Subject: Small astronaut robot, light and sound

Hello,

We're a toy brand selling through supermarkets and toy shops, and our contract manufacturer will build what you design. We need a pocket-sized toy robot for children from five up: an astronaut pilot in a heavy armoured suit, with light and sound. It has no drive of its own. The child pushes it across a table and puts it into poses. We expect to sell 200,000 a year. It's a pocket-money toy, so it has to be cheap to make.

One press should play a short tune and light up the pilot, whose face must be visible. The arms should turn all the way round, and each leg should stride at least 25° forward and back. Limbs must stay where the child leaves them. With its legs straight, the toy should stand on a 5° slope without tipping over, wherever the arms are.

To fit our shelf box it can be at most 140 mm tall, 105 mm wide and 55 mm deep. Please keep it under 80 g with its batteries, so that it goes in a pocket.

We sell it with batteries fitted. It must still play after a year in the box, then give at least two hours of tunes before parents have to replace them with something any shop sells. It has to meet EN 71-1 and EN IEC 62115. A child must not be able to reach the batteries without a tool, and no fastener may come loose when the compartment is open.

It will be dropped off tables onto hard floors. Children also tug, so 50 N on anything they can grip shouldn't break it or pull it off.

How it's built, and from what, is up to you.

Regards,
Product manager

## Design

## What a pocket figure has to survive

Posing loads are tiny. An arm of about 7 g, with all its weight at the claw tip 54 mm from the shoulder, asks for 0.07 N × 54 mm ≈ 4 N mm of grip. The tug is what sizes the joints: 50 N sideways at the claw tip bends the shoulder with 2,700 N mm, and at the sole, 66.5 mm below the hip, with 3,300 N mm.

The 80 g limit and the 5° slope decide where the batteries and wheels go.

## Choices that set the layout

| Question | Chosen | Alternative | Why it loses |
|---|---|---|---|
| Power | three LR44, 6 g | two AAA, about 23 g | a 73 g toy becomes 90 g |
| Speaker | 100 ohm, 20 mm | 8 ohm | fresh LR44s have about 9 ohm in series, so over half the voltage stays in the cells |
| Heel rollers | in an open fork, 14 mm behind the hips | inside the sole, about 7 mm behind | the rear tipping angle halves to about 5° with the arms down, and swinging them back uses most of that |
| Grip in the joints | O-ring | moulded ribs | their 0.1 mm of interference is no more than the scatter of moulding |
| Torso seam | front and rear shells | left and right shells | the seam would cross the chest button, and flanged pegs couldn't be laid into half bores |

An astronaut carries a backpack, so cells and speaker go there, and the board sits behind the chest. No wire enters a limb, which lets the arms turn without end.

## Standing up on small wheels

The legs swing separately, so each foot has its own two rollers, 8 mm in diameter and 4 mm wide, 32.5 mm apart. They hold the sole 1.5 mm off the floor.

I estimate the centre of mass at 69 mm high and 1 mm behind the hips. The toy then tips backward at atan(13/69) ≈ 11°, and at about 7° with both arms swung back.

Each roller turns on a 1.5 × 8 mm steel pin in blind holes of the two leg shells. Closing the leg traps the pin.

## Joints that turn, hold and get tugged

Each limb has a hollow peg running in half bores of the torso. A 6 × 1.5 mm O-ring near its end is squeezed by 0.3 mm, a fifth of its cord. The bore round the ring flares toward the seam, so the closing shells don't pinch it. I expect about 40 N mm of friction, ten times what an arm needs.

**Shoulder.** The peg is 9.4 mm with a 5 mm bore, and an 11 mm flange behind the wall keeps the arm in. Its section modulus is 75 mm³. At 40 MPa for ABS it yields at 75 × 40 / 54 ≈ 56 N at the claw tip; a 9 mm peg would yield at 48 N.

**Hip.** The top of the thigh stands only 4.4 mm above the axis, so the peg can't be much more than 8 mm. With its bore it has 48 mm³ and in ABS would yield at 48 × 40 / 66.5 ≈ 29 N at the sole. The inner leg shells are therefore of glass-filled nylon, which bears about 100 MPa even when moist: 48 × 100 / 66.5 ≈ 72 N, or 68 N at the toe tip, 71 mm from the axis. Neither peg's sum counts the notch at its fillet, 0.6 mm at the shoulder and 0.4 mm at the hip, which has yet to be worked out. Two lugs keep the leg in the pelvis and meet stops at 30° each way. A forward tug at the sole presses them on about 2 × 7 mm² of ABS, 3.4 mm from the axis, which yields at 14 × 3.4 × 40 / 66.5 ≈ 29 N. The pelvis is a V, so the thigh's inner face is relieved to front and back to let it swing.

## Lighting the pilot

A clear dome, 26.4 mm across, shows the head. A red 3 mm lamp points up into it. The head is hollow and unpigmented, so it glows, and an opening in the nape lets light into the dome.

Dome, head and lamp are built onto a collar that leans forward by 36°. Its hooks slide under the chest's deck, and the rear shell closes the way out.

## One press

The button moves 0.5 mm freely and then 0.25 mm with the switch, which pushes it back. A rib of the rear shell touches the board behind the switch, so a hard press doesn't bend the board.

## Cells behind a screw

The cells, a size that supermarkets stock, lie in one 16.2 mm stack across the backpack, with a sprung contact at each end. The door hooks in with two tabs and closes with an M2 screw into a steel nut.

The screw's neck floats 2.1 mm in the door and its thread leaves the nut after 1.7 mm, so it comes free of the nut but stays with the door. There is no main switch: the chip sleeps at about 2 µA, or 18 mAh a year out of 120.

## Pieces and processes

At 200,000 a year, moulding pays for its tools. ABS walls are nominally 1.5 mm with 1.2° of draft, and bosses and pelvis are cored out.

| Pieces | Material | Process |
|---|---|---|
| Torso shells (2), backpack, door, collar | white ABS | injection moulded |
| Arm shells (4), outer leg shells (2) | white ABS | injection moulded |
| Inner leg shells (2) | white glass-filled nylon | injection moulded, slides for the hip peg |
| Pilot head | natural ABS | injection moulded, slide from below |
| Button | blue ABS | injection moulded |
| Dome | clear PC, for drops | injection moulded, polished tool |
| Rollers (4) | acetal, runs dry on steel | injection moulded |
| Cell contacts (2) | nickel-plated spring steel | progressive die |
| Board | FR4, single-sided | etched and populated |
| O-rings (4), axle pins (4), 12 tapping screws, door screw and nut | EPDM, steel | bought |
| Sound chip, speaker, switch, lamp, connectors, cells | – | bought |

## Closing it up, and opening it again

1. Build the legs round their rollers and screw them; cement the arms. Push on the O-rings.
2. Fit lamp, head and dome to the collar; fit nut, contacts and speaker to the backpack.
3. Lay the front shell face down. Add the button, the board and its two screws, slide in the collar and plug in the lamp.
4. Lay in the limbs, close the rear shell and drive four screws.
5. Plug in the backpack through the opening in the rear shell. Its leads have a turn of slack for this. Drive its two screws, which the door's side edges then block.
6. Add cells, door and door screw.

Six leads end in two plugs of different sizes, which can't be swapped. Parents only change cells. A notch lets a fingernail under the middle one.

## Check against the brief

| Target | Verdict |
|---|---|
| 140 × 105 × 55 mm | met: 126 × 93 × 50 mm |
| Under 80 g | met: 73 g |
| Arms all round, legs 25° | met: endless, and 30° each way |
| Limbs hold their pose | to be tested; about 40 N mm expected |
| 5° slope, any arm position | **missed**: the toy rolls unless it is held; tipping to be tested, about 7° expected |
| Tune and light | provided; loudness and glow to be tested |
| Plays after a year | to be tested; about 15% of the charge used |
| Two hours of tunes | to be tested; (120 − 18) mAh / 22 mA gives 4.6 h, less at this drain; two hours take 44 mAh |
| Cells only with a tool, no loose fastener | met as assembled: captive screw; after drops to be tested |
| EN 71-1, EN IEC 62115 | to be tested |
| Drops | to be tested |
| 50 N tug | **missed** by calculation: pulled forward, the hip stops yield at about 29 N and must change; then to be tested. Sideways, before notches, the hip pegs hold 68 N and the shoulder pegs 56 N |
| Cheap to make | not costed |

Of the pegs, the shoulder's have the least to spare, 56 N against 50 N. I chose the slim thigh for the figure's proportions, though it takes glass-filled nylon, at more cost and 3 g, and there is no slip release to protect the joints. The hips need one, or larger or stronger stops. The bearings of all four pegs in the torso are ABS and must pass the same tug; the pressure on them is still to be calculated. The toy rolls freely, so it must be held while the button is pressed. Before release the rollers need enough drag to keep the toy standing at 5°, yet must turn and not skid when it is pushed, and a test must show that both last as they wear. On that slope the toy pulls with 0.073 × 9.81 × sin 5° ≈ 0.06 N. What brakes the rollers by that much without locking them has yet to be worked out, and in the model they still run free. The button is loose over its first 0.5 mm and needs a light spring or foam pad. The cell contacts press with only about 0.6 N on the shortest cells; their frame must be stiffened if knocks break the circuit. Seventeen moulds and twelve tapping screws are a lot for a cheap toy, so fewer shells, and clips for some screws, should be priced against them.

design.py (build123d, millimetres) builds the pieces and their assembly, and ends with product, the parts list, where each made piece names the folder of its shop programs. Its other words: bodies: what moves as one, the first standing still; joins: how the copies of a body hold; joints: a tree, each at 0 in the pose drawn; holds_by: the pair that keeps a setting, or hand, or load; lifted: off the floor for this move; flexible: thin and springy; stops: copies that meet at the end of a range; followers: pushed along until they touch; rolls: how it runs on the floor; cables: drawn only; order: each copy with the way it comes from, and how far; show: about six seconds of the product at work; set: formed after fitting; along: threaded on before the wire is fixed; yearly: how many are made in a year; spec: the ratings, loads, sizes and flows of such a product; turn: leaves its place by turning; lead: screwed in along its way; tools: tool points with their payload. Part 1 of 3:

FILE: design.py
"""A light and sound astronaut robot with turning arms and legs, on rollers.

The sculpted shells are cut from one master form and share its origin: on the floor, under the hips.
Left is +x. Outlines and rows describe the left side; the right side is its mirror image.
"""

from bisect import bisect
from functools import cache
from itertools import accumulate
from math import cos, dist, hypot, pi, radians, sin, sqrt, tan

from build123d import *


# Moulding
WALL = 1.5
DRAFT = 1.2  # degrees
SLOPE = tan(radians(DRAFT))
ON_BASE, UNDER_TOP = (Align.CENTER, Align.CENTER, Align.MIN), (Align.CENTER, Align.CENTER, Align.MAX)
PAST = 0.7  # a lofted form starts this far beyond its parting

# Axes
SHOULDER_Z = 100
HIP_Z = 68
HIP_SWING = 30  # degrees each way
LEG_X = 15.5  # the seam of a leg
ROLLER_X, ROLLER_Y = 1.4, (-18.5, 14)  # from the seam; toe and heel. The heel roller stands under the cells
BUTTON_Z = 88.3

# Pegs of arms and legs are tubes that run in half bores of the torso. A rib squeezes the O-ring in the groove of each, which holds its pose
PEG_PLAY, END_PLAY = 0.2, 0.15
RING_D, RING_CORD, RING_GROOVE_W, RING_SQUEEZE = 6, 1.5, 1.8, 0.3  # metric O-ring 6 x 1.5, squeezed by a fifth
RING_BEAD_D, RING_BEAD_T, RING_RIB_T, RING_LEAD = 7.2, 0.9, 1.4, 0.5  # the rib's bore flares by the lead toward the seam
SHOULDER_PEG_D, SHOULDER_BORE_D, SHOULDER_FILLET = 9.4, 5, 0.6
SHOULDER_FLANGE_D, FLANGE_T = 11, 1.3
SHOULDER_WALL_X = (13.7, 17.1)  # ends of the bearing
SHOULDER_RING_X = SHOULDER_WALL_X[0] - END_PLAY - FLANGE_T - RING_GROOVE_W / 2
SHOULDER_BOSS_D = 12.6
SHOULDER_DISC_D = 15.2
HIP_PEG_D, HIP_BORE_D, HIP_HUB_D, HIP_FILLET, GUSSET_T = 8, 4, 8.7, 0.4, 1.2  # in glass-filled nylon it bears about 70 N sideways at the foot
HIP_LUG_R, HIP_LUG_X, HIP_LUG_PLAY, HIP_STOP_W = 5.8, (3.1, 5.9), 0.2, 6.9  # two lugs keep the leg on and swing between level stops
HIP_RING_X = HIP_LUG_X[0] - RING_GROOVE_W / 2
HIP_BOX_H, HIP_RIB_H = 10, 14  # the ribs round the lugs, and the O-ring's rib that ties them to the screw bosses
HIP_GAP = 0.45
HIP_RELIEF = 22  # degrees by which the thigh's inner face is turned to clear the pelvis

# Tapping screws 2 x 6 and their bosses
SCREW_D, SCREW_L, SCREW_HEAD_D, SCREW_HEAD_H = 2, 6, 3.8, 1.66
PILOT_D, CLEAR_D, BOSS_D = 1.6, 2.2, 4
WELL_D, WELL_FLOOR = 4.2, 1
TOWER_D = WELL_D + 2
PILOT_DEPTH = SCREW_L - WELL_FLOOR + 0.8
PIN_D, PIN_L, PIN_BOSS_D = 1.6, 2, 3.6  # locating pins

# Torso. Rows: z, half width, depth in front, depth behind, fullness (2 is an ellipse)
CHEST = ((81, 12.7, 10.4, 8.4, 2.8), (82, 13.7, 11.1, 9, 2.8), (86, 15.2, 12.1, 9.6, 3), (90, 15.7, 12.7, 9.8, 3), (96, 16, 13.8, 9.8, 3.2),
         (101, 15.9, 14, 9.8, 3.2), (106, 15.4, 13, 9.8, 3), (111, 14.1, 11, 9.4, 3), (118, 11.4, 9, 8, 3))
WAIST = ((56.5, 4.2, 3.6, 3.5, 3), (57.4, 4.75, 4.8, 4.6, 3), (59.5, 5.8, 6.2, 6, 3), (64, 8.05, 7.8, 7.6, 3), (70.5, 11.3, 9, 8.6, 2.8),
         (72.5, 12.15, 9.1, 8.7, 2.7), (75, 12.3, 9.2, 8.7, 2.6), (85.5, 12.3, 10, 8.7, 2.6))
PELVIS_X, PELVIS_SLOPE = 10.05, 0.5  # the side of the pelvis at the hip axis, and its rise
RIB_PLATES = ((0.45, ((5.5, 85), (14.2, 81.6), (18, 81.5), (18, 87), (11.5, 89.5), (9, 86.5))),
              (0.9, ((11.7, 88.5), (15.6, 86), (18, 85.8), (18, 89.4), (16, 89.8), (14, 92.4))))
CHEST_STRAP = ((7.4, 88.6), (11.5, 88.4), (15, 92.5), (13.2, 94.4))
WAIST_RIB, WAIST_STRIP, WAIST_STRIP_DEPTH = ((9.4, 78), (10.6, 78), (10.6, 82), (9.4, 82)), ((11, 73.4), (12.6, 73.4), (12.6, 82), (11, 82)), 3.8
BELLY_PLATE = ((3.5, 75), (8.4, 75), (9.1, 78), (9.2, 82), (3.5, 82))
PELVIS_PLATE = ((-3.3, 57.6), (3.3, 57.6), (9, 70), (9, 72), (-9, 72), (-9, 70))
# Faceted armour. Corners: x, z, depth. Its edges are left sharp
SHIELD = ((0, 94.2, 17.4), (1.4, 99.6, 16.4), (3.3, 95, 16.8), (4.7, 92, 16.8), (5.3, 88.3, 16.7), (4.3, 84.8, 16.6), (1.8, 83.1, 16.5),
          (1.2, 100.4, 15.6), (2.9, 99.6, 14.6), (5.2, 95.3, 14), (6.9, 91.5, 13.4), (6.8, 86, 12.8), (4.7, 81.8, 12.6), (1.8, 80.9, 13))
BELLY_KEEL = ((3, 82, 12.3), (2, 75, 10.6), (4.2, 82, 10.6), (2.9, 75, 9.4))
BUCKLE = (((5.6, 75.5, 10.7), (5.6, 73.6, 10.9), (5.9, 75.6, 9.9), (5.9, 73.3, 10.1), (2.9, 72.8, 11.1), (3.1, 72.4, 10.2)),
          ((3.2, 73.3, 11), (1, 70.8, 11), (3.6, 73.3, 10.2), (1.2, 70.4, 10.2)))
ARMOUR = (((4.5, 99, 15), (8.3, 100.5, 13.6), (10.1, 99.8, 13.1), (10, 98, 14.1), (6.3, 95.9, 15.8), (4.8, 95.5, 15.8), (4.1, 99.3, 14), (8.4, 100.9, 12.9), (10.7, 100.2, 12), (10.6, 97.6, 12.6)),  # chest plate
          ((7.3, 94.7, 15.8), (7.4, 95.9, 15.7), (11.4, 97.9, 13.7), (12.3, 96.9, 13.4), (6.2, 94.2, 14), (6.3, 96, 14.4), (8.3, 92.9, 12.9), (12.2, 95.1, 11.4), (10.4, 98.2, 13)),  # vent
          ((11.7, 99.5, 13.3), (12.5, 97, 13.6), (15.1, 100.4, 10), (14.8, 102, 9.7), (10.9, 100.3, 12), (12.6, 95.2, 11.6), (15.3, 98.4, 8), (15.8, 101.3, 7.2), (15.1, 103.4, 7.8)),  # vent duct
          ((5.7, 75.4, 10.2), (5.7, 69, 10.5), (9.7, 75.3, 7.7), (9.7, 71, 7.6), (10.2, 75.5, 6.6), (10.1, 70.6, 6.4), (4, 75.4, 10.2), (4, 69, 10.5)),  # belt wing
          ((1.4, 69, 10.6), (5.7, 69, 10.6), (1.4, 74, 10.3), (5.7, 74, 10.3), (1.5, 63.3, 8.5), (3.9, 63.3, 8.3), (1.1, 63.1, 7.4), (4.3, 63.1, 7.2), (6.2, 68.6, 9), (1.1, 74, 9)),  # apron
          ((9.3, 78.3, 8), (11.2, 78.3, 6.9), (9.3, 75.2, 8), (11.2, 75.2, 6.9), (11.6, 78.4, 5.6), (11.6, 75.1, 5.6)),  # belt clip
          ((9.6, 74.5, 7.3), (11.1, 74.5, 6.4), (9.6, 73.3, 7.3), (11.1, 73.3, 6.4), (11.5, 74.6, 5.2), (11.5, 73.2, 5.2)))  # its keeper
NAVEL = ((-0.8, 78.6), (-1.2, 75.8), (-0.9, 74.4), (0, 73.9), (0.9, 74.4), (1.2, 75.8), (0.8, 78.6))
SHIELD_NOTCH = ((-0.9, 93.6), (0.9, 93.6), (0.7, 95), (-0.7, 95))
SHIELD_TAB = ((-0.8, 82.3), (0.8, 82.3), (0.8, 83.3), (-0.8, 83.3))
SHIELD_GROOVE = ((2.6, 91.8), (3, 91.6), (4.9, 94.7), (4.6, 95))
SHIELD_POCKET = ((-2.4, 94.3), (2.4, 94.3), (2.4, 95.4), (1.2, 98.6), (-1.2, 98.6), (-2.4, 95.4))
BELLY_POCKETS = ((9, ((-5, 72), (5, 72), (5, 74.6), (-5, 74.6))), (9.9, ((-1.6, 78.8), (1.6, 78.8), (1.6, 83.5), (-1.6, 83.5))))  # behind buckle and keel: depth, outline
HOSES = ((11.8, 94.3), (11.6, 93.2), (11.1, 92.2), (10.3, 91.3), (9.3, 90.6), (8.3, 90.1), (7.2, 89.7), (7.2, 87.6), (8.3, 87.2), (9.4, 86.8), (10.4, 86.4))
HOSE_D, HOSE_END, HOSE_END_D = 1.5, (11.3, 86), 2
TORSO_SCREWS = ((-9.5, 91.5), (9.5, 91.5), (0, 75.5), (0, 60.4))  # x, z
TORSO_CORES = (10.6, 10.6, 8.6, 5)  # their bosses are cored down to the wall
TORSO_SPIGOT = 1  # each boss stands this far into the rear shell

# Collar, dome and head stand on a deck that leans forward
DECK_Y, DECK_Z, DECK_LEAN = -2.9, 107.7, 36
DECK = Plane(origin=(0, DECK_Y, DECK_Z), x_dir=(1, 0, 0), z_dir=(0, -sin(radians(DECK_LEAN)), cos(radians(DECK_LEAN))))
LEDGE_Z = 100.5  # the level top of the chest in front of the deck
COLLAR_D, COLLAR_H, COLLAR_FLOOR = 29, 3.6, 1.2
HOOK_X, HOOK_Y, HOOK_T, HOOK_FOOT, HOOK_PLAY = 4.6, (-4.2, 2.2), 1.9, 1.6, 0.2
DOME_D, DOME_WALL, DOME_RISE = 26.4, 1.1, 3.5  # the rise is that of its centre over the deck
BARB_ARC, BARB_OUT, BARB_Z, DOME_PLAY = 24, 0.65, (0.15, 1.4), 0.15  # on tabs that reach into the floor, under a deep bridge
BEAD_R, BEAD_D, BEAD_ANGLES = 10.6, 2.3, (27, 42, 57)
PIPE_R, PIPE_D, PIPE_ANGLES = 9.7, 1.6, (72, 80, 88, 96)
HEAD_Y = -3.5
NECK_D, NECK_Y, NECK_TOP, NECK_H = 11.6, -3.3, 119, 1  # the head's upright hollow, and the oval spigot that keys it
NAPE_W, NAPE_Z = 5, 116.5  # an opening through which the lamp lights the dome
HEAD = ((102.6, 2.2, 6.8, 3, 2.2), (103.8, 3.7, 7.7, 4, 2.2), (106, 5.9, 8, 5.5, 2.1), (108.5, 7.2, 7.9, 6.8, 2.1), (112, 7.6, 7.6, 7.5, 2.2),
        (115.3, 7.1, 7, 7, 2.2), (117.5, 5.9, 5.8, 5.8, 2.2), (119.4, 3.9, 3.8, 3.8, 2.3), (120.2, 1.8, 1.7, 1.7, 2.3))
CREST = ((-2.9, 113.6), (2.9, 113.6), (3.9, 122), (-3.9, 122))
VISOR = ((1.5, 108), (2, 104.9), (3.1, 105.2), (4.1, 109.2), (6.2, 110.8), (6.6, 113), (2.5, 112.6))
VISOR_PLAN = ((2, 7.2), (4.3, 5.7), (7, 3.4))  # x and depth of its facets
CHIN = ((1, 107.8, 8.5), (1.3, 104.2, 8.3), (1.4, 108, 7.4), (2, 103.8, 7))
EAR_PLATE = ((-3.1, 104), (-3.1, 114.4), (-2.2, 115.6), (0, 115.8), (2.6, 115.6), (3.7, 114.2), (3.7, 104))  # seen from the side: y from the head's seam, z
CHEEK = ((2.9, 105.3), (3.8, 109.3), (6.2, 111), (6.2, 109.7), (4.9, 108.5), (4, 105.6))
BROW_SLOT_Z, BROW_SLOT_W, BROW_SLOT_H = 114.7, 4.4, 0.8

# Button, switch and board
BUTTON_D, BUTTON_PLAY, BUTTON_WALL = 9, 0.25, 1.1
BUTTON_TOP, BUTTON_SEAT = 17.8, 13.2  # depths of its crown and of the seat of its flange
BUTTON_FLANGE_D, BUTTON_FLANGE_T, BUTTON_STEM_D = 10.6, 1.2, 2.4
BUTTON_RING_D, BUTTON_SIGN_D = 5.8, 3
BUTTON_GAP = 0.5  # free stroke before the stem meets the switch
BUTTON_KEY_W, BUTTON_KEY_L = 4.3, 6.5  # keeps the sign upright
SWITCH_W, SWITCH_H, SWITCH_BODY_H, SWITCH_KNOB_D, SWITCH_TRAVEL = 6, 4.3, 3.5, 3.5, 0.25
SWITCH_SPAN, SWITCH_PITCH, SWITCH_KNOB_IN = 9, 4.5, 0.8
CHIP_D, CHIP_H, CHIP_Z = 6, 1.5, 7  # the drop of epoxy over the sound chip, and its height above the switch
BOARD_DEPTH, BOARD_T, BOARD_W, BOARD_TOP_W = 5, 1.6, 21, 18  # narrower between the shoulders
BOARD_BACK = BOARD_T - BOARD_DEPTH
BOARD_LOW, BOARD_HIGH, BOARD_NOTCH_D = -5.6, 13.8, 5  # from the switch
BOARD_SCREWS = ((-7.8, -2.9), (7.8, -2.9))
BOARD_POSTS = tuple((x, BUTTON_Z + z) for x, z in BOARD_SCREWS)
BOARD_PILOT = SCREW_L - BOARD_T + 0.6
PROP_Z, PROP_T, PROP_W = 89.3, 1.5, 10  # a rib of the rear shell backs the board behind the switch
SOCKET_PITCH, SOCKET_RIM, SOCKET_SIDES, SOCKET_H, MATED_H = 1.25, 1.5, (-1.15, 2.05), 4.2, 5.7  # Molex PicoBlade 53047 and 51021
SOCKET_FLOOR, SOCKET_PIN_D, SOCKET_PIN_Z, SOCKET_HOLE_D = 1, 0.3, (-2.3, 3.4), 0.5
SOCKET_GRIP = 0.02  # interference of the pins in header and contacts, and of the plug in its header
CRIMP = (0.8, 1, 3.8)  # Molex 50058, one on each lead
SOCKET_Y, SOCKETS = 11.6, {"Pack": (0.6, 4), "Lamp": (-6.85, 2)}  # from the switch; x of pin 1 and number of pins
WIRE_D, WIRE_BEND_R = 0.6, 2  # 32 AWG
SLACK_X, SLACK_Z, SLACK_R = 5.3, 95.4, 4.5  # the backpack's leads lie in a coil, so that it can be held aside for plugging
LED_D, LED_H, LED_FLANGE_D, LED_FLANGE_T, LED_PITCH, LED_LEAD = 3, 5.2, 3.8, 1, 2.5, 4  # T-1 lamp

# Backpack
PACK_Y = 10.5  # where it meets the rear shell
PACK = ((8.4, 71), (9.2, 78), (12.4, 86), (13, 92), (13, 116), (9.6, 126.6))  # x, z
PACK_TIERS = ((60, 100, 15.4, 0.15), (92.5, 118, 20.6, 0), (116.8, 140, 23, 0.3))  # speaker box, cell box and handle: from z, to z, to y, set in by
PACK_LEAN = ((PACK_Y, 117.4), (15, 118.5), (26, 134.5))  # its top and the front of the handle: y, z
HANDLE_BACK = ((18.8, 116), (24, 123.6), (30, 123.6), (30, 116))  # what is cut from behind the handle
PACK_CORNER_R, PACK_EDGE_R = 3, 1.4
HANDLE_WINDOW = ((8.5, 118.6), (7, 122.7))  # x, z
PACK_SCREWS = ((-9, 97.8), (9, 97.8))
SPEAKER_Z, SPEAKER_Y = 87.7, 13.4
SPEAKER_D, SPEAKER_H, SPEAKER_RIM, SPEAKER_RIM_H, SPEAKER_TRAY, SPEAKER_FLOOR, SPEAKER_CUP = 20, 4, 1.6, 0.5, 2, 14.6, 10
PACK_ROOF, PACK_OPENING_W = 116.5, 12  # the top of its hollow; the way through the rear shell for magnet, plug and leads
SPEAKER_PAD_R = (SPEAKER_FLOOR + SPEAKER_CUP) / 4
GRILLE_Z, GRILLE_W, GRILLE_PITCH, GRILLE_SLOTS = 80.9, 1.3, 2.5, (8, 13, 15, 15, 14)
CELL_D, CELL_H, CELL_COUNT = 11.6, 5.4, 3  # IEC LR44
BAY_Y, BAY_Z, BAY_D, BAY_L, BAY_WALL, BAY_RELIEF_Y = 13.2, 108.3, 12, 18.2, 1, 9.4
BAY_FRONT = BAY_Y - BAY_D / 2 - BAY_WALL - 0.1
NOTCH_W, NOTCH_Z, NOTCH_Y = 10, 99.7, 11.6  # lets a nail under the cells' axis, to lever the middle one out
DOOR_Y, DOOR_T, DOOR_W, DOOR_Z = 19.2, 1.4, 20.6, (93, 115.2)
DOOR_TAB_X, DOOR_TAB_W, DOOR_TAB_L, DOOR_TAB_T, DOOR_SWING = 4.5, 4, 1, 1.1, 15  # it swings open on its tabs
DOOR_SCREW_Z, DOOR_SCREW_L, NUT_AF, NUT_H, NUT_SEAT = 96.5, 5, 4, 1.6, 15.7  # ISO 4032 M2, kept in its pocket by the speaker's rim
DOOR_PITCH, DOOR_THREAD_L, DOOR_NECK_D, DOOR_HOLE_D = 0.4, 1.7, 1.5, 1.7  # the screw's thread is run through the door's tight hole, and its neck then floats there
DOOR_SINK, DOOR_BOSS_D, DOOR_BOSS_Y = 1.6, 6.2, 17.8  # the screw's head lies flush in the door
TRAY = ((3.4, 94), (10.2, 94), (10.2, 100.3), (3.4, 100.3))  # cored out under the door
POLE_X, POLE_L, POLE_W = 5.3, 2.2, 0.6  # polarity marks in the trays
CONTACT_T, CONTACT_W, CONTACT_Y, CONTACT_TAB_W, CONTACT_TAB_L, CONTACT_HOLE_D = 0.15, 7.2, (-5.7, 5.85), 2.4, 5, 0.8  # y from the cells' axis
WING_SPAN, WING_Y, CONTACT_SLOT, CONTACT_PLAY, TAB_ANGLE = 13.7, -1.5, 0.4, 0.3, 60  # its wings slide down grooves in the bay's sides
TONGUE_W, TONGUE_ROOT, TONGUE_ANGLE, TONGUE_CREST, TONGUE_TIP, TONGUE_SLOT, CONTACT_BEND_R = 4.2, 4.6, 8, 25, 0.8, 0.4, 0.8  # the crest bears on the 3.8 mm flat of an LR44's pole (IEC 60086-2)
TONGUE_FREE = 12  # 1.2 mm of preload, over half of it in the frame, which twists and lifts in its grooves: 1.3 N on the longest cells, 0.6 N on the shortest
TONGUE_RISE = (BAY_L - CELL_COUNT * CELL_H) / 2 - CONTACT_T
TONGUE_L = (TONGUE_RISE - (2 * CONTACT_BEND_R + CONTACT_T) * (1 - cos(radians(TONGUE_ANGLE)))) / sin(radians(TONGUE_ANGLE))
ROOT_BEND_L, CREST_BEND_L, TAB_BEND_L = (radians(angle) * (CONTACT_BEND_R + CONTACT_T / 2) for angle in (TONGUE_ANGLE, TONGUE_CREST, TAB_ANGLE))

# Legs. Rows: z, front, back, width outside the seam, width inside it, fullness in front and behind
THIGH = ((37, -7, 4.2, 5.7, 5.3, 3.6, 2.6), (41.5, -7.4, 4.8, 6.1, 5.7, 3.6, 2.6), (46, -8.5, 6.6, 6.3, 6.4, 3.6, 2.6), (52, -9.1, 7.1, 6, 7.2, 3.5, 2.6), (59, -8.7, 6, 5.1, 8.2, 3.3, 2.6),
         (65, -7.8, 5, 4, 7.4, 3, 2.6), (69.4, -6.1, 4.4, 2.9, 6.2, 2.8, 2.6), (71.4, -3.9, 3, 2, 4.8, 2.6, 2.6), (72.4, -1.6, 1.2, 1.3, 3.8, 2.5, 2.5))
SHIN = ((4, -13.5, 10.4, 8.3, 9.1, 2.8, 2.1), (9, -14.4, 10, 8.3, 9.2, 2.8, 2.1), (13, -15, 9.1, 8.3, 9.2, 2.7, 2.1), (16, -14.7, 8.8, 8.3, 9.2, 2.6, 2.1), (19, -13.2, 8.6, 8.3, 9.2, 2.6, 2.1), (22, -11.2, 8.2, 8.2, 9.1, 2.6, 2.1),
        (26, -9.6, 7.6, 8, 8.8, 2.7, 2.1), (31, -9.3, 6.6, 7.7, 8.3, 2.8, 2.1), (37, -9.3, 5.4, 7.2, 7.5, 3, 2.2), (40.6, -8.8, 5.2, 6.6, 6.7, 3.2, 2.4))
TOE = ((4, -25, -1, 8.6, 8.6, 2.5, 2.5), (9.5, -24.4, -1, 8.3, 8.3, 2.5, 2.5), (12.9, -22.6, -2, 7.2, 7.2, 2.5, 2.5), (15.5, -19.9, -3, 6, 6, 2.5, 2.5), (17.4, -17, -5, 4.4, 4.4, 2.4, 2.4), (19.3, -13, -8, 1.6, 1.6, 2.2, 2.2))
SOLE = ((1.5, -26, 12.8, 9.2, 9.7, 2.7, 2.6), (2.4, -26.4, 13.3, 9.6, 10.2, 2.7, 2.6), (7, -26.3, 13.2, 9.6, 10.2, 2.7, 2.6), (8.4, -25.9, 12.6, 9.2, 9.7, 2.7, 2.6), (9.3, -25, 11.2, 8.3, 8.6, 2.7, 2.6))
SOLE_Z = SOLE[0][0]
HEEL = ((1.8, 3, 16.7, 6.6, 3.8, 4, 4.4), (2.6, 3, 17.1, 6.9, 4.1, 4, 4.4), (5.6, 3, 16.9, 6.9, 4.1, 4, 4.4), (7.4, 3, 15.2, 6.6, 3.9, 4, 4.4), (8.2, 3, 13.8, 6.2, 3.6, 4, 4.4))
# Raised panels, seen from the side: y, z
SHIN_GUARD = ((-12, 33), (-8.5, 33.6), (-6.8, 34.8), (-6.6, 26), (-7.4, 19.6), (-12.4, 16.2), (-9.4, 8.6), (-9.4, 5), (14, 5), (14, 43), (-12, 43))
SHIN_TRIM = ((-6, 27.2), (-8.4, 25.2), (-9.6, 19.8), (-13.2, 16.4), (-6, 16.4))
TOE_BAND = ((-27, 8), (-9.8, 8), (-12.6, 15.9), (-20, 15.4), (-27, 15.2))
THIGH_STRIPE = ((-4.3, 68), (-6, 59), (-6.9, 50), (-6.7, 44.6), (0, 44.6), (3.4, 56), (2.4, 68))
THIGH_PAD = ((-5.2, 44), (-3.8, 48.5), (-2.1, 54.4), (1.2, 57.7), (4, 56.6), (5.2, 50), (4, 44))
# Raised panels on the front, seen from there: distance from the seam, z
THIGH_STRIP = ((-1, 43), (3.6, 43.2), (3.7, 64.6), (-1, 64.9))
KNEE_TAB = ((-1, 28.3), (1.7, 28.5), (2.3, 34.2), (-1, 34.2))
# Blocks on the seam: half width, outline seen from the side
LEG_BLOCKS = ((2.8, ((-7, 43.7), (-9.9, 43.9), (-10.7, 51.6), (-7, 52.2))), (1.3, ((-9, 47), (-10.9, 47.1), (-11.2, 51.3), (-9, 51.6))), (4.5, ((-6, 46), (-9.3, 46.1), (-9.6, 48.9), (-6, 49))),
              (1.7, ((-20.4, 15.1), (-20.3, 16.2), (-18.5, 17.3), (-17, 15.6))), (3.2, ((-24, 6.8), (-26.7, 6.9), (-26.5, 8.8), (-24, 9))))
TOE_LUG = ((1.7, -20.2, -16.4, 9.8), (2.8, -20.7, -15.9, 10.6), (4.6, -20.6, -16, 10.6), (6, -20, -16.6, 10), (6.7, -19, -17.6, 8.8))  # z, front, back, half width
KNEE_Y, KNEE_Z, KNEE_D, KNEE_W, KNEE_CAP_D = -1.7, 42, 10.4, 8.7, 5.4
KNEE_DIMPLE = (-7.3, 36.6)
HIP_BOSS_D, HIP_BOSS_W = 8, 5.3
POUCHES = (((-5.6, 53.3), (1, 53.3), (1, 57.9), (-5.6, 57.9)), ((-6, 48), (-1, 48), (1.2, 50), (1.2, 53.9), (-6, 53.9)))
POUCH_W = 10.1
POUCH_RIBS, POUCH_RIB_W = (((-6.3, 54.5), (-5, 54.5), (-5, 57.1), (-6.3, 57.1)), ((-6.7, 49), (-5, 49), (-5, 53), (-6.7, 53))), 9.1
CALF_FIN = ((9.6, -0.4, 3, 7.6), (15, -1.4, 4.2, 10.8), (21, -2, 4.3, 11.8), (27, -2.4, 3.8, 11.3), (31, -2.6, 2.8, 10.4), (34, -2.6, 1.2, 8.6))
STRUT_Y, STRUT_W = -1.6, 11.6  # its axis, from the seam
STRUT = ((1.7, 6, 3.6, 0.8), (5, 14, 2.1, 0), (13.1, 16.1, 3.1, 0.3), (15.5, 17.7, 2.6, 0.4))  # from z, to z, radius, edge
STRUT_TIP = (17, 21.6, 1.7)
LEG_SCREWS = ((-5.4, 5.2), (0.3, 60.5))  # y, z
LEG_SPIGOT = 2.4
LEG_PINS = ((-1.5, 31), (-15, 13))
ROLLER_D, ROLLER_W, ROLLER_PLAY = 8, 4, 0.3
HEEL_GAP = ((9.6, -1), (22, -1), (22, 11), (11.3, 11), (9.6, 5.5))  # y, z
AXLE_D, AXLE_L = 1.5, 8  # ISO 2338
AXLE_DEPTH = (AXLE_L - ROLLER_W) / 2

# Arms. Upper arm and forearm lie along a line that hangs outward: s runs down it, c across it
ARM_X, ARM_SPLAY, POD_SPLAY = 24.4, 17, 30
ARM_SEAM = ((-50, 0), (9, 0), (16.5, 2.4), (86.5, -9.6))  # s and y: the elbow is bent forward
SHOULDER = ((18.2, 90.9, 108.6, 6.9, 2.6, 2.3), (19.2, 89.9, 109.2, 7.4, 2.6, 2.3), (21, 90, 109.2, 7.5, 2.6, 2.3), (23.6, 92.4, 108.4, 7.4, 3, 2.2), (27, 93.8, 106.4, 6.9, 3.6, 2.1),
            (30, 93.9, 103.6, 5.8, 3.6, 2.1), (32.2, 93.9, 100.8, 4.2, 3, 2.1), (33.4, 95.2, 98.7, 2.2, 2.5, 2.1))  # x, bottom, top, depth, fullness below and above
SHOULDER_RIM = ((18.5, 101.2), (23, 101.2), (24.6, 99.9), (36, 97.9), (36, 88), (18.5, 88))  # x, z
SHOULDER_BAND = ((23.3, 112), (23.3, 104.7), (26.3, 102.6), (29, 99.2), (36, 98.3), (36, 112))
SHOULDER_CREST, SHOULDER_CREST_W = ((22, 112), (22, 102), (31, 99.2), (36, 98.7), (36, 112)), 3.6
SHOULDER_CLASP = ((31.2, 94), (32.7, 93.3), (34.1, 95.4), (34.2, 98.2), (31.6, 98.9))
CLASP_RECESS = ((32.5, 94.8), (33.3, 95.5), (33.4, 97.7), (32.5, 97.9))
RIVETS, RIVET_D = ((21.8, 99.4), (21.1, 98.1), (22.5, 98.1)), 1.2
POST = ((18.4, 99, 111.8), (19.6, 99, 112.6), (21, 99, 112.9), (22.4, 99, 112.6), (23.6, 99, 111.8))  # x, bottom, top
LAMP_X, LAMP_Z, LAMP_D = 21, (106, 109.8), 3
LAMP_FACE_Z, LAMP_FACE_DEPTH, LAMP_FACE_LEAN = (102.9, 112.3), 7.3, 0.24
UPPER_ARM = ((3, -4.9, 4.6, 4.8, 2.3, 2.3), (9, -4.8, 4.5, 4.7, 2.3, 2.3), (14.5, -4.5, 4.4, 4.5, 2.3, 2.3), (17, -4.8, 4.4, 4.7, 2.3, 2.3), (22, -4.9, 4.2, 4.7, 2.3, 2.3))  # s, inner c, outer c, depth, fullness
ARM_PLATES = ((0.7, ((-2.6, 5), (2.4, 5), (2.4, 14.9), (-2.6, 14.9))), (1, ((-7, 5), (-3.3, 5), (-3.3, 13), (-7, 13.2))), (0.5, ((3.2, 5), (7, 5), (7, 12), (3.2, 12.2))),
              (0.95, ((-1.5, 10.6), (1.3, 10.6), (1.3, 14.3), (-1.5, 14.3))))
ELBOW = ((17.5, -5.4, 4.7, 5.4, 2.4, 2.4), (18.8, -6.2, 4.8, 5.9, 2.4, 2.4), (22.8, -7.5, 4.8, 6.3, 2.3, 2.4), (25.8, -8.4, 4.8, 6.7, 2.2, 2.4), (27.3, -7.5, 4.6, 6.3, 2.2, 2.4), (28.6, -6.1, 4.4, 5.7, 2.3, 2.4))
ELBOW_BAND = ((-9, 16), (3, 16), (3, 21.4), (-9, 21.6))
FOREARM = ((16.6, -1.5, 5.2, 2.8, 2.3, 2.6), (18.4, -3.5, 6.2, 4.4, 2.3, 2.8), (21, -4.6, 6.7, 5, 2.3, 3), (25, -5.2, 7.3, 5.3, 2.3, 3), (30, -5.4, 7.3, 5.3, 2.3, 3), (34, -4.7, 7, 5, 2.3, 2.8), (39, -4.3, 6.6, 4.7, 2.3, 2.6))
FOREARM_GUARD = ((5, 15), (3.5, 26), (2.8, 30.9), (2, 32.2), (0.4, 32.9), (-7, 34.6), (-7, 38), (11, 38), (11, 15))
FOREARM_TRIM = ((1.3, 18), (0.9, 23.6), (2.2, 25.2), (1.9, 30.4), (1.3, 31.4), (0, 32), (-7, 33.7), (-7, 36), (6, 36), (6, 18))
FOREARM_CLASPS = ((6, ((2.2, 19.8), (3.3, 19.8), (2.9, 22.9), (1.8, 22.9))), (6.7, ((-0.1, 19.8), (0.9, 19.8), (0.6, 22.9), (-0.4, 22.9))))  # depth, outline
FOREARM_PLATE = ((7, 25), (11, 25.2), (11, 35.6), (7.3, 35.8), (7.3, 30.5), (6.6, 29.4))
CUFFS = (((35, -5.3, 7.4, 5.7), (35.7, -5.7, 7.8, 6.1), (38, -5.4, 7.6, 5.9)), ((37.2, -5.2, 7.8, 6), (38.2, -5.8, 8.3, 6.5), (40.2, -5.8, 8.2, 6.4), (41, -5.4, 7.7, 5.9)))
POD = ((18.3, -1, 4, 2, 2, 2.6), (19.7, -3, 5.8, 3.2, 2, 2.8), (23.3, -5, 7.4, 4.2, 2, 3), (29.2, -6, 8, 4.6, 2, 2.7), (34.6, -6, 7.9, 4.7, 2, 2.6))
POD_RIBS = ((0.5, ((-1.5, 28.2), (10, 29.7), (10, 30.7), (-1.5, 29.2))), (0.6, ((-1, 33.4), (10, 32.9), (10, 34.5), (-1, 36.4))), (0.3, ((2.6, 22), (5.6, 23), (6.4, 27.6), (1.6, 27))),
            (0.35, ((2.6, 29), (3.4, 29), (3.4, 34), (2.6, 34))))
HAND_BACK = ((37.9, 64), (41.9, 64.6), (42.8, 59), (42.7, 55), (41.8, 54), (37.2, 55.6), (38, 58.5))  # x, z
FINGERS = ((37.4, 57), (41.9, 57), (41.8, 51.2), (39.4, 47.6), (33.8, 45.9), (33.7, 49.3), (37.7, 50.1))
PALM = ((31.8, 62.5), (31.2, 59.4), (31.6, 56.8), (33.6, 54.9), (36, 55.3), (39, 56), (39, 63.5))
THUMB = ((31.6, 58.4), (29.9, 55), (29.8, 52), (30.5, 50.5), (32.8, 51), (33.1, 53.8), (34.6, 56))
HAND_HOLLOW = ((33.4, 65), (33.2, 58), (34.3, 56.8), (40.9, 56.3), (40.9, 60), (40, 66))
HAND_DEPTH, PALM_DEPTH = 4.3, 3.5
KNUCKLE, KNUCKLE_D = (35.4, 59.4), 3.3
GRIP = (35.4, -3, 52.3)  # the middle of the claw
ARM_PINS, ARM_SOCKETS = ((25, 100.5), (34.3, 71)), (5.4, 4.4)  # x, z, and the depths of their holes


# ---------------------------------------------------------------- forms

class Side:
    """One side of a mould's parting: u and v lie in the parting, w runs along the pull."""

    def __init__(self, origin, u, v, w, seam=None):
        self.origin, self.u, self.v, self.w = (Vector(a) for a in (origin, u, v, w))
        self.seam = seam

    def __call__(self, u, v, w=0):
        point = self.origin + self.u * u + self.v * v + self.w * w
        return point + Vector(0, self.seam(point), 0) if self.seam else point

    def plane(self, u, v, w=0):
        return Plane(self(u, v, w), z_dir=self.w)

    def space(self, start=0):
        """All that lies on this side."""
        if not self.seam:
            return block(self, ((-150, -150), (150, -150), (150, 150), (-150, 150)), start, start + 80, slope=0)
        limb = arm_side(self.w.Y)
        line = [limb(-60, s, start) for s, _ in ARM_SEAM]
        return Solid.extrude(Face(Wire.make_polygon([*line, line[-1] + self.w * 60, line[0] + self.w * 60])), limb.u * 120)


FRONT, BACK = (Side((0, 0, 0), (1, 0, 0), (0, 0, 1), (0, way, 0)) for way in (-1, 1))
UP, DOWN = (Side((0, 0, 0), (1, 0, 0), (0, 1, 0), (0, 0, way)) for way in (1, -1))


def leg_side(way):
    """The outer (1) or inner (-1) side of the left leg: u is y, v is z."""
    return Side((LEG_X, 0, 0), (0, 1, 0), (0, 0, 1), (way, 0, 0))


def arm_seam(point):
    s = (point.X - ARM_X) * sin(radians(ARM_SPLAY)) - (point.Z - SHOULDER_Z) * cos(radians(ARM_SPLAY))
    k = min(max(bisect([row[0] for row in ARM_SEAM], s), 1), len(ARM_SEAM) - 1)
    (s0, y0), (s1, y1) = ARM_SEAM[k - 1:k + 1]
    return y0 + (y1 - y0) * (s - s0) / (s1 - s0)


def arm_side(way, splay=ARM_SPLAY):
    """The front (-1) or rear (1) side of the left arm: u is c, v is s."""
    a = radians(splay)
    return Side((ARM_X, 0, SHOULDER_Z), (cos(a), 0, sin(a)), (sin(a), 0, -cos(a)), (0, way, 0), arm_seam)


def row_at(rows, v):
    """The row at v, on curves that pass through the given rows and never overshoot them."""
    k = min(max(bisect([row[0] for row in rows], v) - 1, 0), len(rows) - 2)
    step = rows[k + 1][0] - rows[k][0]
    t = (v - rows[k][0]) / step

    def slope(j, i):
        a, b = ((rows[m + 1][i] - rows[m][i]) / (rows[m + 1][0] - rows[m][0]) for m in (max(j - 1, 0), min(j, len(rows) - 2)))
        return 2 * a * b / (a + b) if a * b > 0 else 0

    return [(1 + 2 * t) * (1 - t) ** 2 * rows[k][i] + t * t * (3 - 2 * t) * rows[k + 1][i] + step * t * (1 - t) * ((1 - t) * slope(k, i) - t * slope(k + 1, i)) for i in range(len(rows[0]))]


@cache
def stations(rows, grow):
    """Rows (v, u0, u1, depth, n0, n1) at even steps along the surface, moved out by grow, each with the draft that its rim needs."""
    first, last = rows[0][0], rows[-1][0]
    start, end = first - min(grow, grow / 3), last + min(grow, grow / 3)
    fine = []
    for k in range(121):
        v = start + (end - start) * k / 120
        near = [row_at(rows, min(max(v + abs(grow) * j / 8, first), last)) for j in range(-8, 9)]
        lifts = [grow * sqrt(max(1 - ((row[0] - v) / grow) ** 2, 0)) if grow else 0 for row in near]
        pick = max if grow > 0 else min
        u0, u1, depth = (sign * pick(sign * row[i] + lift for row, lift in zip(near, lifts)) for i, sign in ((1, -1), (2, 1), (3, 1)))
        if u1 - u0 > 1.2 and depth > 0.5:
            fine.append((v, u0, u1, depth, *near[8][4:]))
    run = [0, *accumulate(hypot(b[0] - a[0], max(abs(b[1] - a[1]), abs(b[2] - a[2]))) for a, b in zip(fine, fine[1:]))]
    count = min(max(round(run[-1] / 1.3), 6), 22)
    out = []
    for k in range(count + 1):
        j = min(bisect(run, run[-1] * k / count), len(run) - 1)
        t = (run[-1] * k / count - run[j - 1]) / (run[j] - run[j - 1])
        steep = min((run[j] - run[j - 1]) / (fine[j][0] - fine[j - 1][0]), 2)
        out.append((*(a + (b - a) * t for a, b in zip(fine[j - 1], fine[j])), SLOPE * steep))
    return out


def arch(side, row, rake, past):
    """A full, drafted arch from u0 to u1; rake leans its plane along v."""
    v, u0, u1, depth, n0, n1, slope = row
    half, high = (u1 - u0) / 2, depth + past
    lean = min(slope * high, 0.4 * half)
    fine = []
    for k in range(201):
        t, n = pi * k / 200, n0 if k < 100 else n1
        rise = sin(t) ** (2 / n) if 0 < k < 200 else 0
        fine.append(((u0 + u1) / 2 + (half - lean * rise) * abs(cos(t)) ** (2 / n) * (-1 if k < 100 else 1), v + rake * (high * rise - past), high * rise - past))
    run = [0, *accumulate(map(dist, fine, fine[1:]))]
    spots = [(bisect(run, s := run[-1] * k / 14) - 1, s) for k in range(1, 14)]
    between = [[a + (b - a) * (s - run[i]) / (run[i + 1] - run[i]) for a, b in zip(fine[i], fine[i + 1])] for i, s in spots]
    points = [side(*point) for point in (fine[0], *between, fine[-1])]
    ways = [(side(u0 + lean, v + rake * high * way, high * way) - side(u0, v)).normalized() * (run[-1] / 14) for way in (1, -1)]
    return Edge.make_spline(points, ways, parameters=list(range(15)), scale=False)


def lofted(side, rows, grow, rake=SLOPE):
    spots = stations(rows, grow)
    arches = [arch(side, row, rake * (1 - 2 * k / (len(spots) - 1)), PAST) for k, row in enumerate(spots)]
    return Solid.make_loft([Wire([edge, Edge.make_line(edge @ 1, edge @ 0)]) for edge in arches])


def form(side, rows, grow=0.0, rake=SLOPE):
    """A smooth half body through rows. A negative grow gives the room inside it, open past the parting."""
    return lofted(side, rows, grow, rake) & side.space(-0.3 if grow < 0 else 0)


def depth_at(rows, u, v):
    _, u0, u1, depth, n0, n1 = row_at(rows, v)
    across = (2 * u - u0 - u1) / (u1 - u0)
    n = n0 if across < 0 else n1
    return (depth + PAST) * (1 - abs(across) ** n) ** (1 / n) - PAST


def inset(outline, by):
    """The outline with each edge moved inward."""
    turn = 1 if sum(a[0] * b[1] - a[1] * b[0] for a, b in zip(outline, (*outline[1:], outline[0]))) > 0 else -1
    out = []
    for k, (u, v) in enumerate(outline):
        (a, b), (c, d) = (((p[1] - q[1]) / hypot(p[0] - q[0], p[1] - q[1]), (q[0] - p[0]) / hypot(p[0] - q[0], p[1] - q[1]))
                          for p, q in ((outline[k - 1], outline[k]), (outline[k], outline[(k + 1) % len(outline)])))
        reach = turn * by / (1 + a * c + b * d)
        out.append((u + (a + c) * reach, v + (b + d) * reach))
    return out


def block(side, outline, low, high, bevel=0.0, slope=SLOPE):
    """A drafted extrusion of the outline, which lies at low, with a bevel round its top."""
    way = 1 if high > low else -1
    levels = [(low, 0), (high - way * bevel, slope * (abs(high - low) - bevel))] + [(high, slope * abs(high - low) + bevel)] * (bevel > 0)
    rings = [[side(u, v, w) for u, v in inset(outline, by)] for w, by in levels]
    walls = [(a[k - 1], a[k], b[k], b[k - 1]) for a, b in zip(rings, rings[1:]) for k in range(len(outline))]
    return Solid(Shell([Face(Wire.make_polygon(corners)) for corners in (rings[0], *walls, rings[-1])]))


def pad(side, outline, low, high, edge, corner=1.5):
    """A drafted extrusion with rounded corners and a rounded top edge."""
    def ring(w, by):
        points, curves = [side(u, v, w) for u, v in inset(outline, by)], []
        for k, point in enumerate(points):
            others = (k - 1, (k + 1) % len(points))
            start, end = (point + (points[j] - point) * min(corner / dist(outline[j], outline[k]), 0.45) for j in others)
            curves.append(Edge.make_bezier(start, point, end))
        return Wire([part for a, b in zip(curves, (*curves[1:], curves[0])) for part in (a, Edge.make_line(a @ 1, b @ 0))])

    lean = SLOPE * (high - edge - low)
    turns = [radians(a) for a in (0, 30, 60, 90)]
    return Solid.make_loft([ring(low, 0), *(ring(high - edge * (1 - sin(a)), lean + edge * (1 - cos(a))) for a in turns)], ruled=True)


def panel(side, rows, height, *outlines, seen=None):
    """What stands proud of a form by height, inside outlines that are seen along the pull."""
    flat = seen or Side(side.origin, side.u, side.v, side.w)
    raised = lofted(side, rows, height)
    return [solid for outline in outlines for solid in (raised & (block(flat, inset(outline, -0.15), -5, 20, slope=0.012) & side.space())).solids()]


def gem(side, corners, root):
    """A faceted plate through corners (u, v, depth), carried down to the depth root with draft."""
    u, v = (sum(c[i] for c in corners) / len(corners) for i in (0, 1))
    feet = [(a + (a - u) * 0.015 * (w - root), b + (b - v) * 0.015 * (w - root), root) for a, b, w in corners]
    with BuildPart() as plate:
        ConvexPolyhedron([side(*corner) for corner in (*corners, *feet)])
    return plate.part


def cone(side, at, low, high, d, slope=SLOPE):
    """A round boss or core pin, d across at low, that tapers toward high."""
    axis = Plane(side(*at, low), z_dir=side.w * (1 if high > low else -1))
    length = abs(high - low)
    return Solid.make_cone(d / 2, d / 2 - slope * length, length, axis) if slope else Solid.make_cylinder(d / 2, length, axis)


def turned(plane, profile, arc=360):
    """A profile (radius, height) revolved about the plane's normal."""
    face = Face(Wire.make_polygon([plane.from_local_coords((r, 0, h)) for r, h in profile]))
    return Solid.revolve(face, arc, Axis(plane.origin, plane.z_dir))


def across(z, turn=-90):
    """The plane of a part that is turned about a side-to-side axis; its seam lies turn degrees behind the top."""
    return Plane((0, 0, z), x_dir=(0, sin(radians(turn)), cos(radians(turn))), z_dir=(1, 0, 0))


def flipped(points):
    return tuple((-p[0], *p[1:]) for p in points)


def whole(points):
    """A symmetric outline from its left half."""
    return (*points, *flipped([p for p in points if p[0]])[::-1])


def box_outline(u0, u1, v0, v1):
    return (u0, v0), (u1, v0), (u1, v1), (u0, v1)


def pilot(side, at, mouth, depth=PILOT_DEPTH):
    """The cored hole of a tapping screw."""
    return cone(side, at, mouth - 0.1, mouth + depth, PILOT_D + 0.05, slope=0.01)


def well(side, at, seat):
    """The sunk seat of a screw's head, and its clearance hole."""
    return turned(side.plane(*at, seat), ((0, -WELL_FLOOR - 0.1), (CLEAR_D / 2, -WELL_FLOOR - 0.1), (CLEAR_D / 2, 0), (WELL_D / 2, 0), (WELL_D / 2 + 0.012 * 12, 12), (0, 12)))


def tower(side, at, start):
    """The sleeve round a well."""
    return boss(side, at, start, TOWER_D + 0.2)


def socket(side, at, start, spigot):
    """The mouth of a tower, with a lead-in, that takes the end of the other shell's boss."""
    r = BOSS_D / 2 + 0.1
    return turned(side.plane(*at), ((0, spigot), (r, spigot), (r + 0.03, start + 0.3), (r + 0.32, start - 0.1), (0, start - 0.1)))


def boss(side, at, start, d=BOSS_D):
    return cone(side, at, start, start + 20, d, slope=-0.012)


def peg(side, at, d, length):
    """A locating pin with a lead-in, standing out past the parting."""
    return turned(side.plane(*at), ((0, 0.5), (d / 2, 0.5), (d / 2 - 0.012 * length, 0.3 - length), (d / 2 - 0.012 * length - 0.3, -length), (0, -length)))


# ---------------------------------------------------------------- legs

def leg_rows(rows, way):
    return tuple((z, front, back, outer if way > 0 else inner, n0, n1) for z, front, back, outer, inner, n0, n1 in rows)


def lobe(rows, n=2.6):
    return tuple((*row, n, n) for row in rows)


def pelvis_sweep(gap):
    """Three wedges that stand for the side of the pelvis as the leg swings."""
    x = PELVIS_X + gap * hypot(1, PELVIS_SLOPE)
    wedge = block(FRONT, ((x - 14 * PELVIS_SLOPE, HIP_Z - 14), (x + 9 * PELVIS_SLOPE, HIP_Z + 9), (-5, HIP_Z + 9), (-5, HIP_Z - 14)), -16, 16, slope=0)
    return [wedge.rotate(Axis((0, 0, HIP_Z), (1, 0, 0)), turn) for turn in (-HIP_RELIEF, 0, HIP_RELIEF)]


def strut_ring(low, high, r, edge):
    """A length of the heel strut, round outside and joined to the leg by drafted flanks."""
    rows = ((low, r - edge), (low + edge + 0.3, r), (high - edge - 0.3, r), (high, r - edge))
    root = Side((LEG_X + STRUT_W - 2 * r, 0, 0), (0, 1, 0), (0, 0, 1), (1, 0, 0))
    return form(root, tuple((z, STRUT_Y - a * 1.04, STRUT_Y + a * 1.04, 2 * r + a, 3.2, 3.2) for z, a in rows))


def heel_strut():
    low, high, r = STRUT_TIP
    tip = (low, STRUT_Y - r, STRUT_Y + r, STRUT_W + r), (high - 2, STRUT_Y - 0.9 * r, STRUT_Y + 0.9 * r, STRUT_W + 0.8 * r), (high, STRUT_Y - 0.4 * r, STRUT_Y + 0.4 * r, STRUT_W)
    with BuildPart() as strut:
        for ring in STRUT:
            add(strut_ring(*ring))
        add(form(leg_side(1), lobe(tip, 5)))
    return strut.part


@cache
def leg_skin(way):
    side = leg_side(way)
    ahead = Side((LEG_X, -7, 0), (way, 0, 0), (0, 0, 1), (0, -1, 0))
    thigh, shin, toe, sole = (leg_rows(rows, way) for rows in (THIGH, SHIN, TOE, SOLE))
    with BuildPart() as upper:
        add(form(side, thigh))
        add(panel(side, thigh, 0.3, THIGH_STRIP, seen=ahead))
        if way > 0:
            add(panel(side, thigh, 0.25, THIGH_STRIPE))
            add(panel(side, thigh, 0.7, THIGH_PAD))
            r = HIP_BOSS_D / 2
            add(turned(side.plane(0, HIP_Z), ((0, 0.3), (r, 0.3), (r - 0.1, HIP_BOSS_W - 0.4), (r - 0.5, HIP_BOSS_W), (r - 1.2, HIP_BOSS_W), (r - 1.4, HIP_BOSS_W - 0.3),
                                              (r - 2, HIP_BOSS_W - 0.3), (r - 2.2, HIP_BOSS_W), (0, HIP_BOSS_W + 0.1))))
        else:
            add(pelvis_sweep(HIP_GAP), mode=Mode.SUBTRACT)
            add([pad(side, outline, 3, POUCH_W - 0.2 * k, 0.5, 0.8) for k, outline in enumerate(POUCHES)])
            add([block(side, outline, 3, POUCH_RIB_W, bevel=0.2) for outline in POUCH_RIBS])
    with BuildPart() as skin:
        add(form(side, shin))
        add(panel(side, shin, 0.5, SHIN_GUARD))
        add(panel(side, shin, 0.25, SHIN_TRIM))
        add(panel(side, shin, 0.38, KNEE_TAB, seen=ahead))
        add(form(side, toe))
        add(panel(side, toe, 0.25, TOE_BAND))
        add(form(side, sole))
        add(form(side, leg_rows(HEEL, way)))
        add(form(side, lobe(TOE_LUG, 4)))
        add(upper.part)
        r = KNEE_D / 2
        add(turned(side.plane(KNEE_Y, KNEE_Z), ((0, 1), (r + 0.1, 1), (r, KNEE_W - 1.3), (r - 0.5, KNEE_W - 0.7), (KNEE_CAP_D / 2 + 0.1, KNEE_W), (KNEE_CAP_D / 2 - 0.1, KNEE_W + 0.3), (0, KNEE_W + 0.5))))
        add([block(side, outline, 0, width, bevel=0.25) for width, outline in LEG_BLOCKS])
        add(cone(side, KNEE_DIMPLE, depth_at(shin, *KNEE_DIMPLE) + 0.1, 10, 1.1, slope=-0.03), mode=Mode.SUBTRACT)
        if way > 0:
            add(form(side, lobe(CALF_FIN, 2.8)))
            add(heel_strut())
    return skin.part


@cache
def leg_room(way, wall=WALL):
    side, less = leg_side(way), WALL - wall
    with BuildPart() as room:
        add(form(side, leg_rows(THIGH, way), -wall))
        if way < 0:
            add(pelvis_sweep(HIP_GAP + wall), mode=Mode.SUBTRACT)
            add(block(side, inset(box_outline(-4.2, -0.4, 49.8, 56.2), -less), 2, POUCH_W - wall - 0.3))
        for rows in (SHIN, TOE, SOLE):
            add(form(side, leg_rows(rows, way), -wall))
        add(cone(side, (KNEE_Y, KNEE_Z), -0.3, KNEE_W - 0.4 - wall, KNEE_D - 2 * wall - 0.4))
        if way > 0:
            add(cone(side, (0, HIP_Z), -0.3, HIP_BOSS_W - 0.3 - wall, HIP_BOSS_D - 2 * wall - 0.2))
            add(block(side, inset(box_outline(STRUT_Y - 0.9, STRUT_Y + 0.9, SOLE_Z + WALL + 0.5, 16.2), -less), 3, STRUT_W + less))
            add(block(side, inset(box_outline(-0.3, 1.7, 17.8, 28.4), -less), 3, 9.3 + less))
    return room.part


def roller_hub(way):
    """How far from the seam a roller's slot ends."""
    return way * ROLLER_X + ROLLER_W / 2 + ROLLER_PLAY


def roller_slots(way, more=0.0):
    """The openings through which the rollers stand. The heel is a fork that is open at the back."""
    side, end = leg_side(way), roller_hub(way) + more
    return [block(side, inset(HEEL_GAP, -more), -0.2 - more, end), cone(side, (ROLLER_Y[0], ROLLER_D / 2), -0.2 - more, end, ROLLER_D + 0.8 + 2 * more)]


def peg_end(ring_x):
    return ring_x - RING_GROOVE_W / 2 - RING_BEAD_T

def ring_stub(ring_x):
    """The end of a peg, as radius and x: a bead with a lead-in, then the O-ring's groove."""
    bead, end = RING_BEAD_D / 2, peg_end(ring_x)
    return (0, end - 0.1), (bead - 0.5, end), (bead, end + 0.5), (bead, end + RING_BEAD_T), (RING_D / 2, end + RING_BEAD_T), (RING_D / 2, ring_x + RING_GROOVE_W / 2)


def hip_lugs(play, *turns):
    """A disc cut to two flats at each turn: the pocket between the stops, or the lugs that lie flat on them at the ends of the swing."""
    with BuildPart() as lugs:
        with BuildSketch(Plane.YZ.offset(HIP_LUG_X[0] - play)):
            with Locations((0, HIP_Z)):
                Circle(HIP_LUG_R + play)
                for turn in turns:
                    Rectangle(3 * HIP_LUG_R, HIP_STOP_W + 2 * max(play - HIP_LUG_PLAY, 0), rotation=turn, mode=Mode.INTERSECT)
        extrude(amount=HIP_LUG_X[1] - HIP_LUG_X[0] + 2 * play)
    return lugs.part


def hip_peg():
    """From the inside out: the stub for the O-ring, the journal with its stop lugs, and a fillet to each facet of the thigh."""
    r, hub, axis = HIP_PEG_D / 2, HIP_HUB_D / 2, across(HIP_Z, 180)
    with BuildPart() as facet:
        add(cone(leg_side(-1), (0, HIP_Z), 0, LEG_X, 2 * HIP_LUG_R, slope=0))
        add(pelvis_sweep(HIP_GAP)[1], mode=Mode.SUBTRACT)
        add(turned(axis, ((0, HIP_LUG_X[0]), (r, HIP_LUG_X[0]), (r, LEG_X - 1), (0, LEG_X - 1))))
        fillet(facet.edges().filter_by(GeomType.ELLIPSE).sort_by(SortBy.LENGTH)[0], HIP_FILLET)
    with BuildPart() as stub:
        add(facet.part)
        for turn in (-HIP_RELIEF, HIP_RELIEF):
            add(facet.part.rotate(Axis((0, 0, HIP_Z), (1, 0, 0)), turn), mode=Mode.INTERSECT)
        add(turned(axis, ((0, 0), (HIP_LUG_R - 0.2, 0), (HIP_LUG_R - 0.2, HIP_LUG_X[1]), (hub, LEG_X - 3), (hub, LEG_X + 1), (0, LEG_X + 1))), mode=Mode.INTERSECT)
        add(turned(axis, (*ring_stub(HIP_RING_X), (0, HIP_LUG_X[0]))))
        add(hip_lugs(0, -HIP_SWING, HIP_SWING))
    return stub.part


def hip_gussets():
    """A cross of ribs that ties the peg to the thigh's walls and to the screw's tower."""
    half = GUSSET_T / 2
    outlines = box_outline(-10, 10, HIP_Z - half, HIP_Z + half), box_outline(-half, half, LEG_SCREWS[1][1] + TOWER_D / 2 - 0.4, HIP_Z + HIP_PEG_D)
    return [block(leg_side(-1), outline, 0.3, 10, slope=-0.012) for outline in outlines]


def hip_core(more=0.0):
    return cone(leg_side(-1), (0, HIP_Z), -0.1, LEG_X - peg_end(HIP_RING_X) - WALL + more, HIP_BORE_D + 0.2 + 2 * more, slope=0.035)


@cache
def leg_shell(way):
    side = leg_side(way)
    axles, hub = [(y, ROLLER_D / 2) for y in ROLLER_Y], roller_hub(way)
    seat = AXLE_D / 2 + 0.03
    with BuildPart() as hollow:
        add(leg_room(way))
        add(boss(side, axles[0], hub, PIN_BOSS_D), mode=Mode.SUBTRACT)
        add([boss(side, at, 0, PIN_BOSS_D) for at in LEG_PINS], mode=Mode.SUBTRACT)
        add([boss(side, at, -LEG_SPIGOT) if way > 0 else tower(side, at, LEG_SPIGOT - 1) for at in LEG_SCREWS], mode=Mode.SUBTRACT)
        if way > 0:  # the lower boss stands on the sole
            y, z = LEG_SCREWS[0]
            add(block(side, box_outline(y - BOSS_D / 2 + 0.1, y + BOSS_D / 2 - 0.1, SOLE_Z, z - 0.3), 0, 12, slope=-0.012), mode=Mode.SUBTRACT)
        else:
            add(hip_gussets(), mode=Mode.SUBTRACT)
    with BuildPart() as shell:
        add(leg_skin(way))
        if way < 0:
            add(hip_peg())
        add(hollow.part, mode=Mode.SUBTRACT)
        add(roller_slots(way), mode=Mode.SUBTRACT)
        add([turned(side.plane(*at, hub), ((0, -0.1), (seat + 0.35, -0.1), (seat, 0.25), (seat, AXLE_DEPTH), (0, AXLE_DEPTH))) for at in axles], mode=Mode.SUBTRACT)
        if way > 0:
            add([peg(side, at, BOSS_D, LEG_SPIGOT) for at in LEG_SCREWS] + [peg(side, at, PIN_D, PIN_L) for at in LEG_PINS])
            add([pilot(side, at, -LEG_SPIGOT) for at in LEG_SCREWS], mode=Mode.SUBTRACT)
        else:
            wells = [socket(side, at, LEG_SPIGOT - 1, LEG_SPIGOT) + well(side, at, LEG_SPIGOT + WELL_FLOOR) for at in LEG_SCREWS]
            add([*wells, *[cone(side, at, -0.1, PIN_L + 2, PIN_D + 0.2, slope=0) for at in LEG_PINS], hip_core()], mode=Mode.SUBTRACT)
    return shell.part


def mirrored(piece):
    with BuildPart() as twin:
        add(piece)
        mirror(about=Plane.YZ, mode=Mode.REPLACE)
    return twin.part


def make_left_leg_outer():
    return leg_shell(1)


def make_left_leg_inner():
    return leg_shell(-1)


def make_right_leg_outer():
    return mirrored(leg_shell(1))


def make_right_leg_inner():
    return mirrored(leg_shell(-1))


def make_roller():
    r, half, bore = ROLLER_D / 2, ROLLER_W / 2, AXLE_D / 2 + 0.1
    face = ((bore, half - 0.2), (bore + 0.2, half), (bore + 1, half), (bore + 1.2, half - 1), (r - 1.2, half - 1), (r - 1, half - 0.1), (r - 0.3, half - 0.1), (r - 0.03, half - 0.4))
    with BuildPart() as roller:
        with BuildSketch(Plane.XZ):
            Polygon(*[(a, -b) for a, b in face], (r, 0), *face[::-1], align=None)
        revolve(axis=Axis.Z)
    return roller.part


# ---------------------------------------------------------------- arms

def shoulder_side(way):
    """The shoulder guard is lofted along x: u is z, v is x."""
    return Side((0, 0, 0), (0, 0, 1), (1, 0, 0), (0, way, 0))


def hand_side(way):
    return Side((0, 0, 0), (1, 0, 0), (0, 0, 1), (0, way, 0), arm_seam)


def post_rows(way):
    """The lamp post is square toward the front and sweeps down behind."""
    depth, n = (7, 4.5) if way < 0 else (8.3, 2.3)
    return tuple((x, low - 5, top, depth, 2.2, n) for x, low, top in POST)


def arm_peg():
    """From the inside out: the stub for the O-ring, the flange, the journal, and a fillet to the arm's disc."""
    r, flange, disc = SHOULDER_PEG_D / 2, SHOULDER_FLANGE_D / 2, SHOULDER_DISC_D / 2
    neck, face = SHOULDER_WALL_X[0] - END_PLAY, SHOULDER_WALL_X[1] + END_PLAY
    outline = (*ring_stub(SHOULDER_RING_X), (flange - 0.3, neck - FLANGE_T + 0.1), (flange, neck - FLANGE_T + 0.4), (flange, neck - 0.04), (r, neck), (r, face),
               (disc, face + 0.25), (disc, face + 1.1), (r, face + 2), (0, face + 2))
    with BuildPart() as stub:
        with BuildSketch(Plane.XZ) as section:
            Polygon(*[(x, SHOULDER_Z + radius) for radius, x in outline], align=None)
            fillet(section.vertices().sort_by_distance((face, SHOULDER_Z + r, 0))[0], SHOULDER_FILLET)
        revolve(axis=Axis((0, 0, SHOULDER_Z), (1, 0, 0)))
    return stub.part


def arm_core(more=0.0):
    """The hollow of the shoulder peg."""
    small, large = RING_D / 2 - WALL + more, SHOULDER_BORE_D / 2 + more
    start, step, end = peg_end(SHOULDER_RING_X) + WALL - more, SHOULDER_WALL_X[0] - more, SHOULDER[0][0] + more
    return turned(across(SHOULDER_Z, 0), ((0, start - 0.1), (small, start), (small, step - 0.6), (large, step + 0.4), (large, end - 0.1), (0, end)))
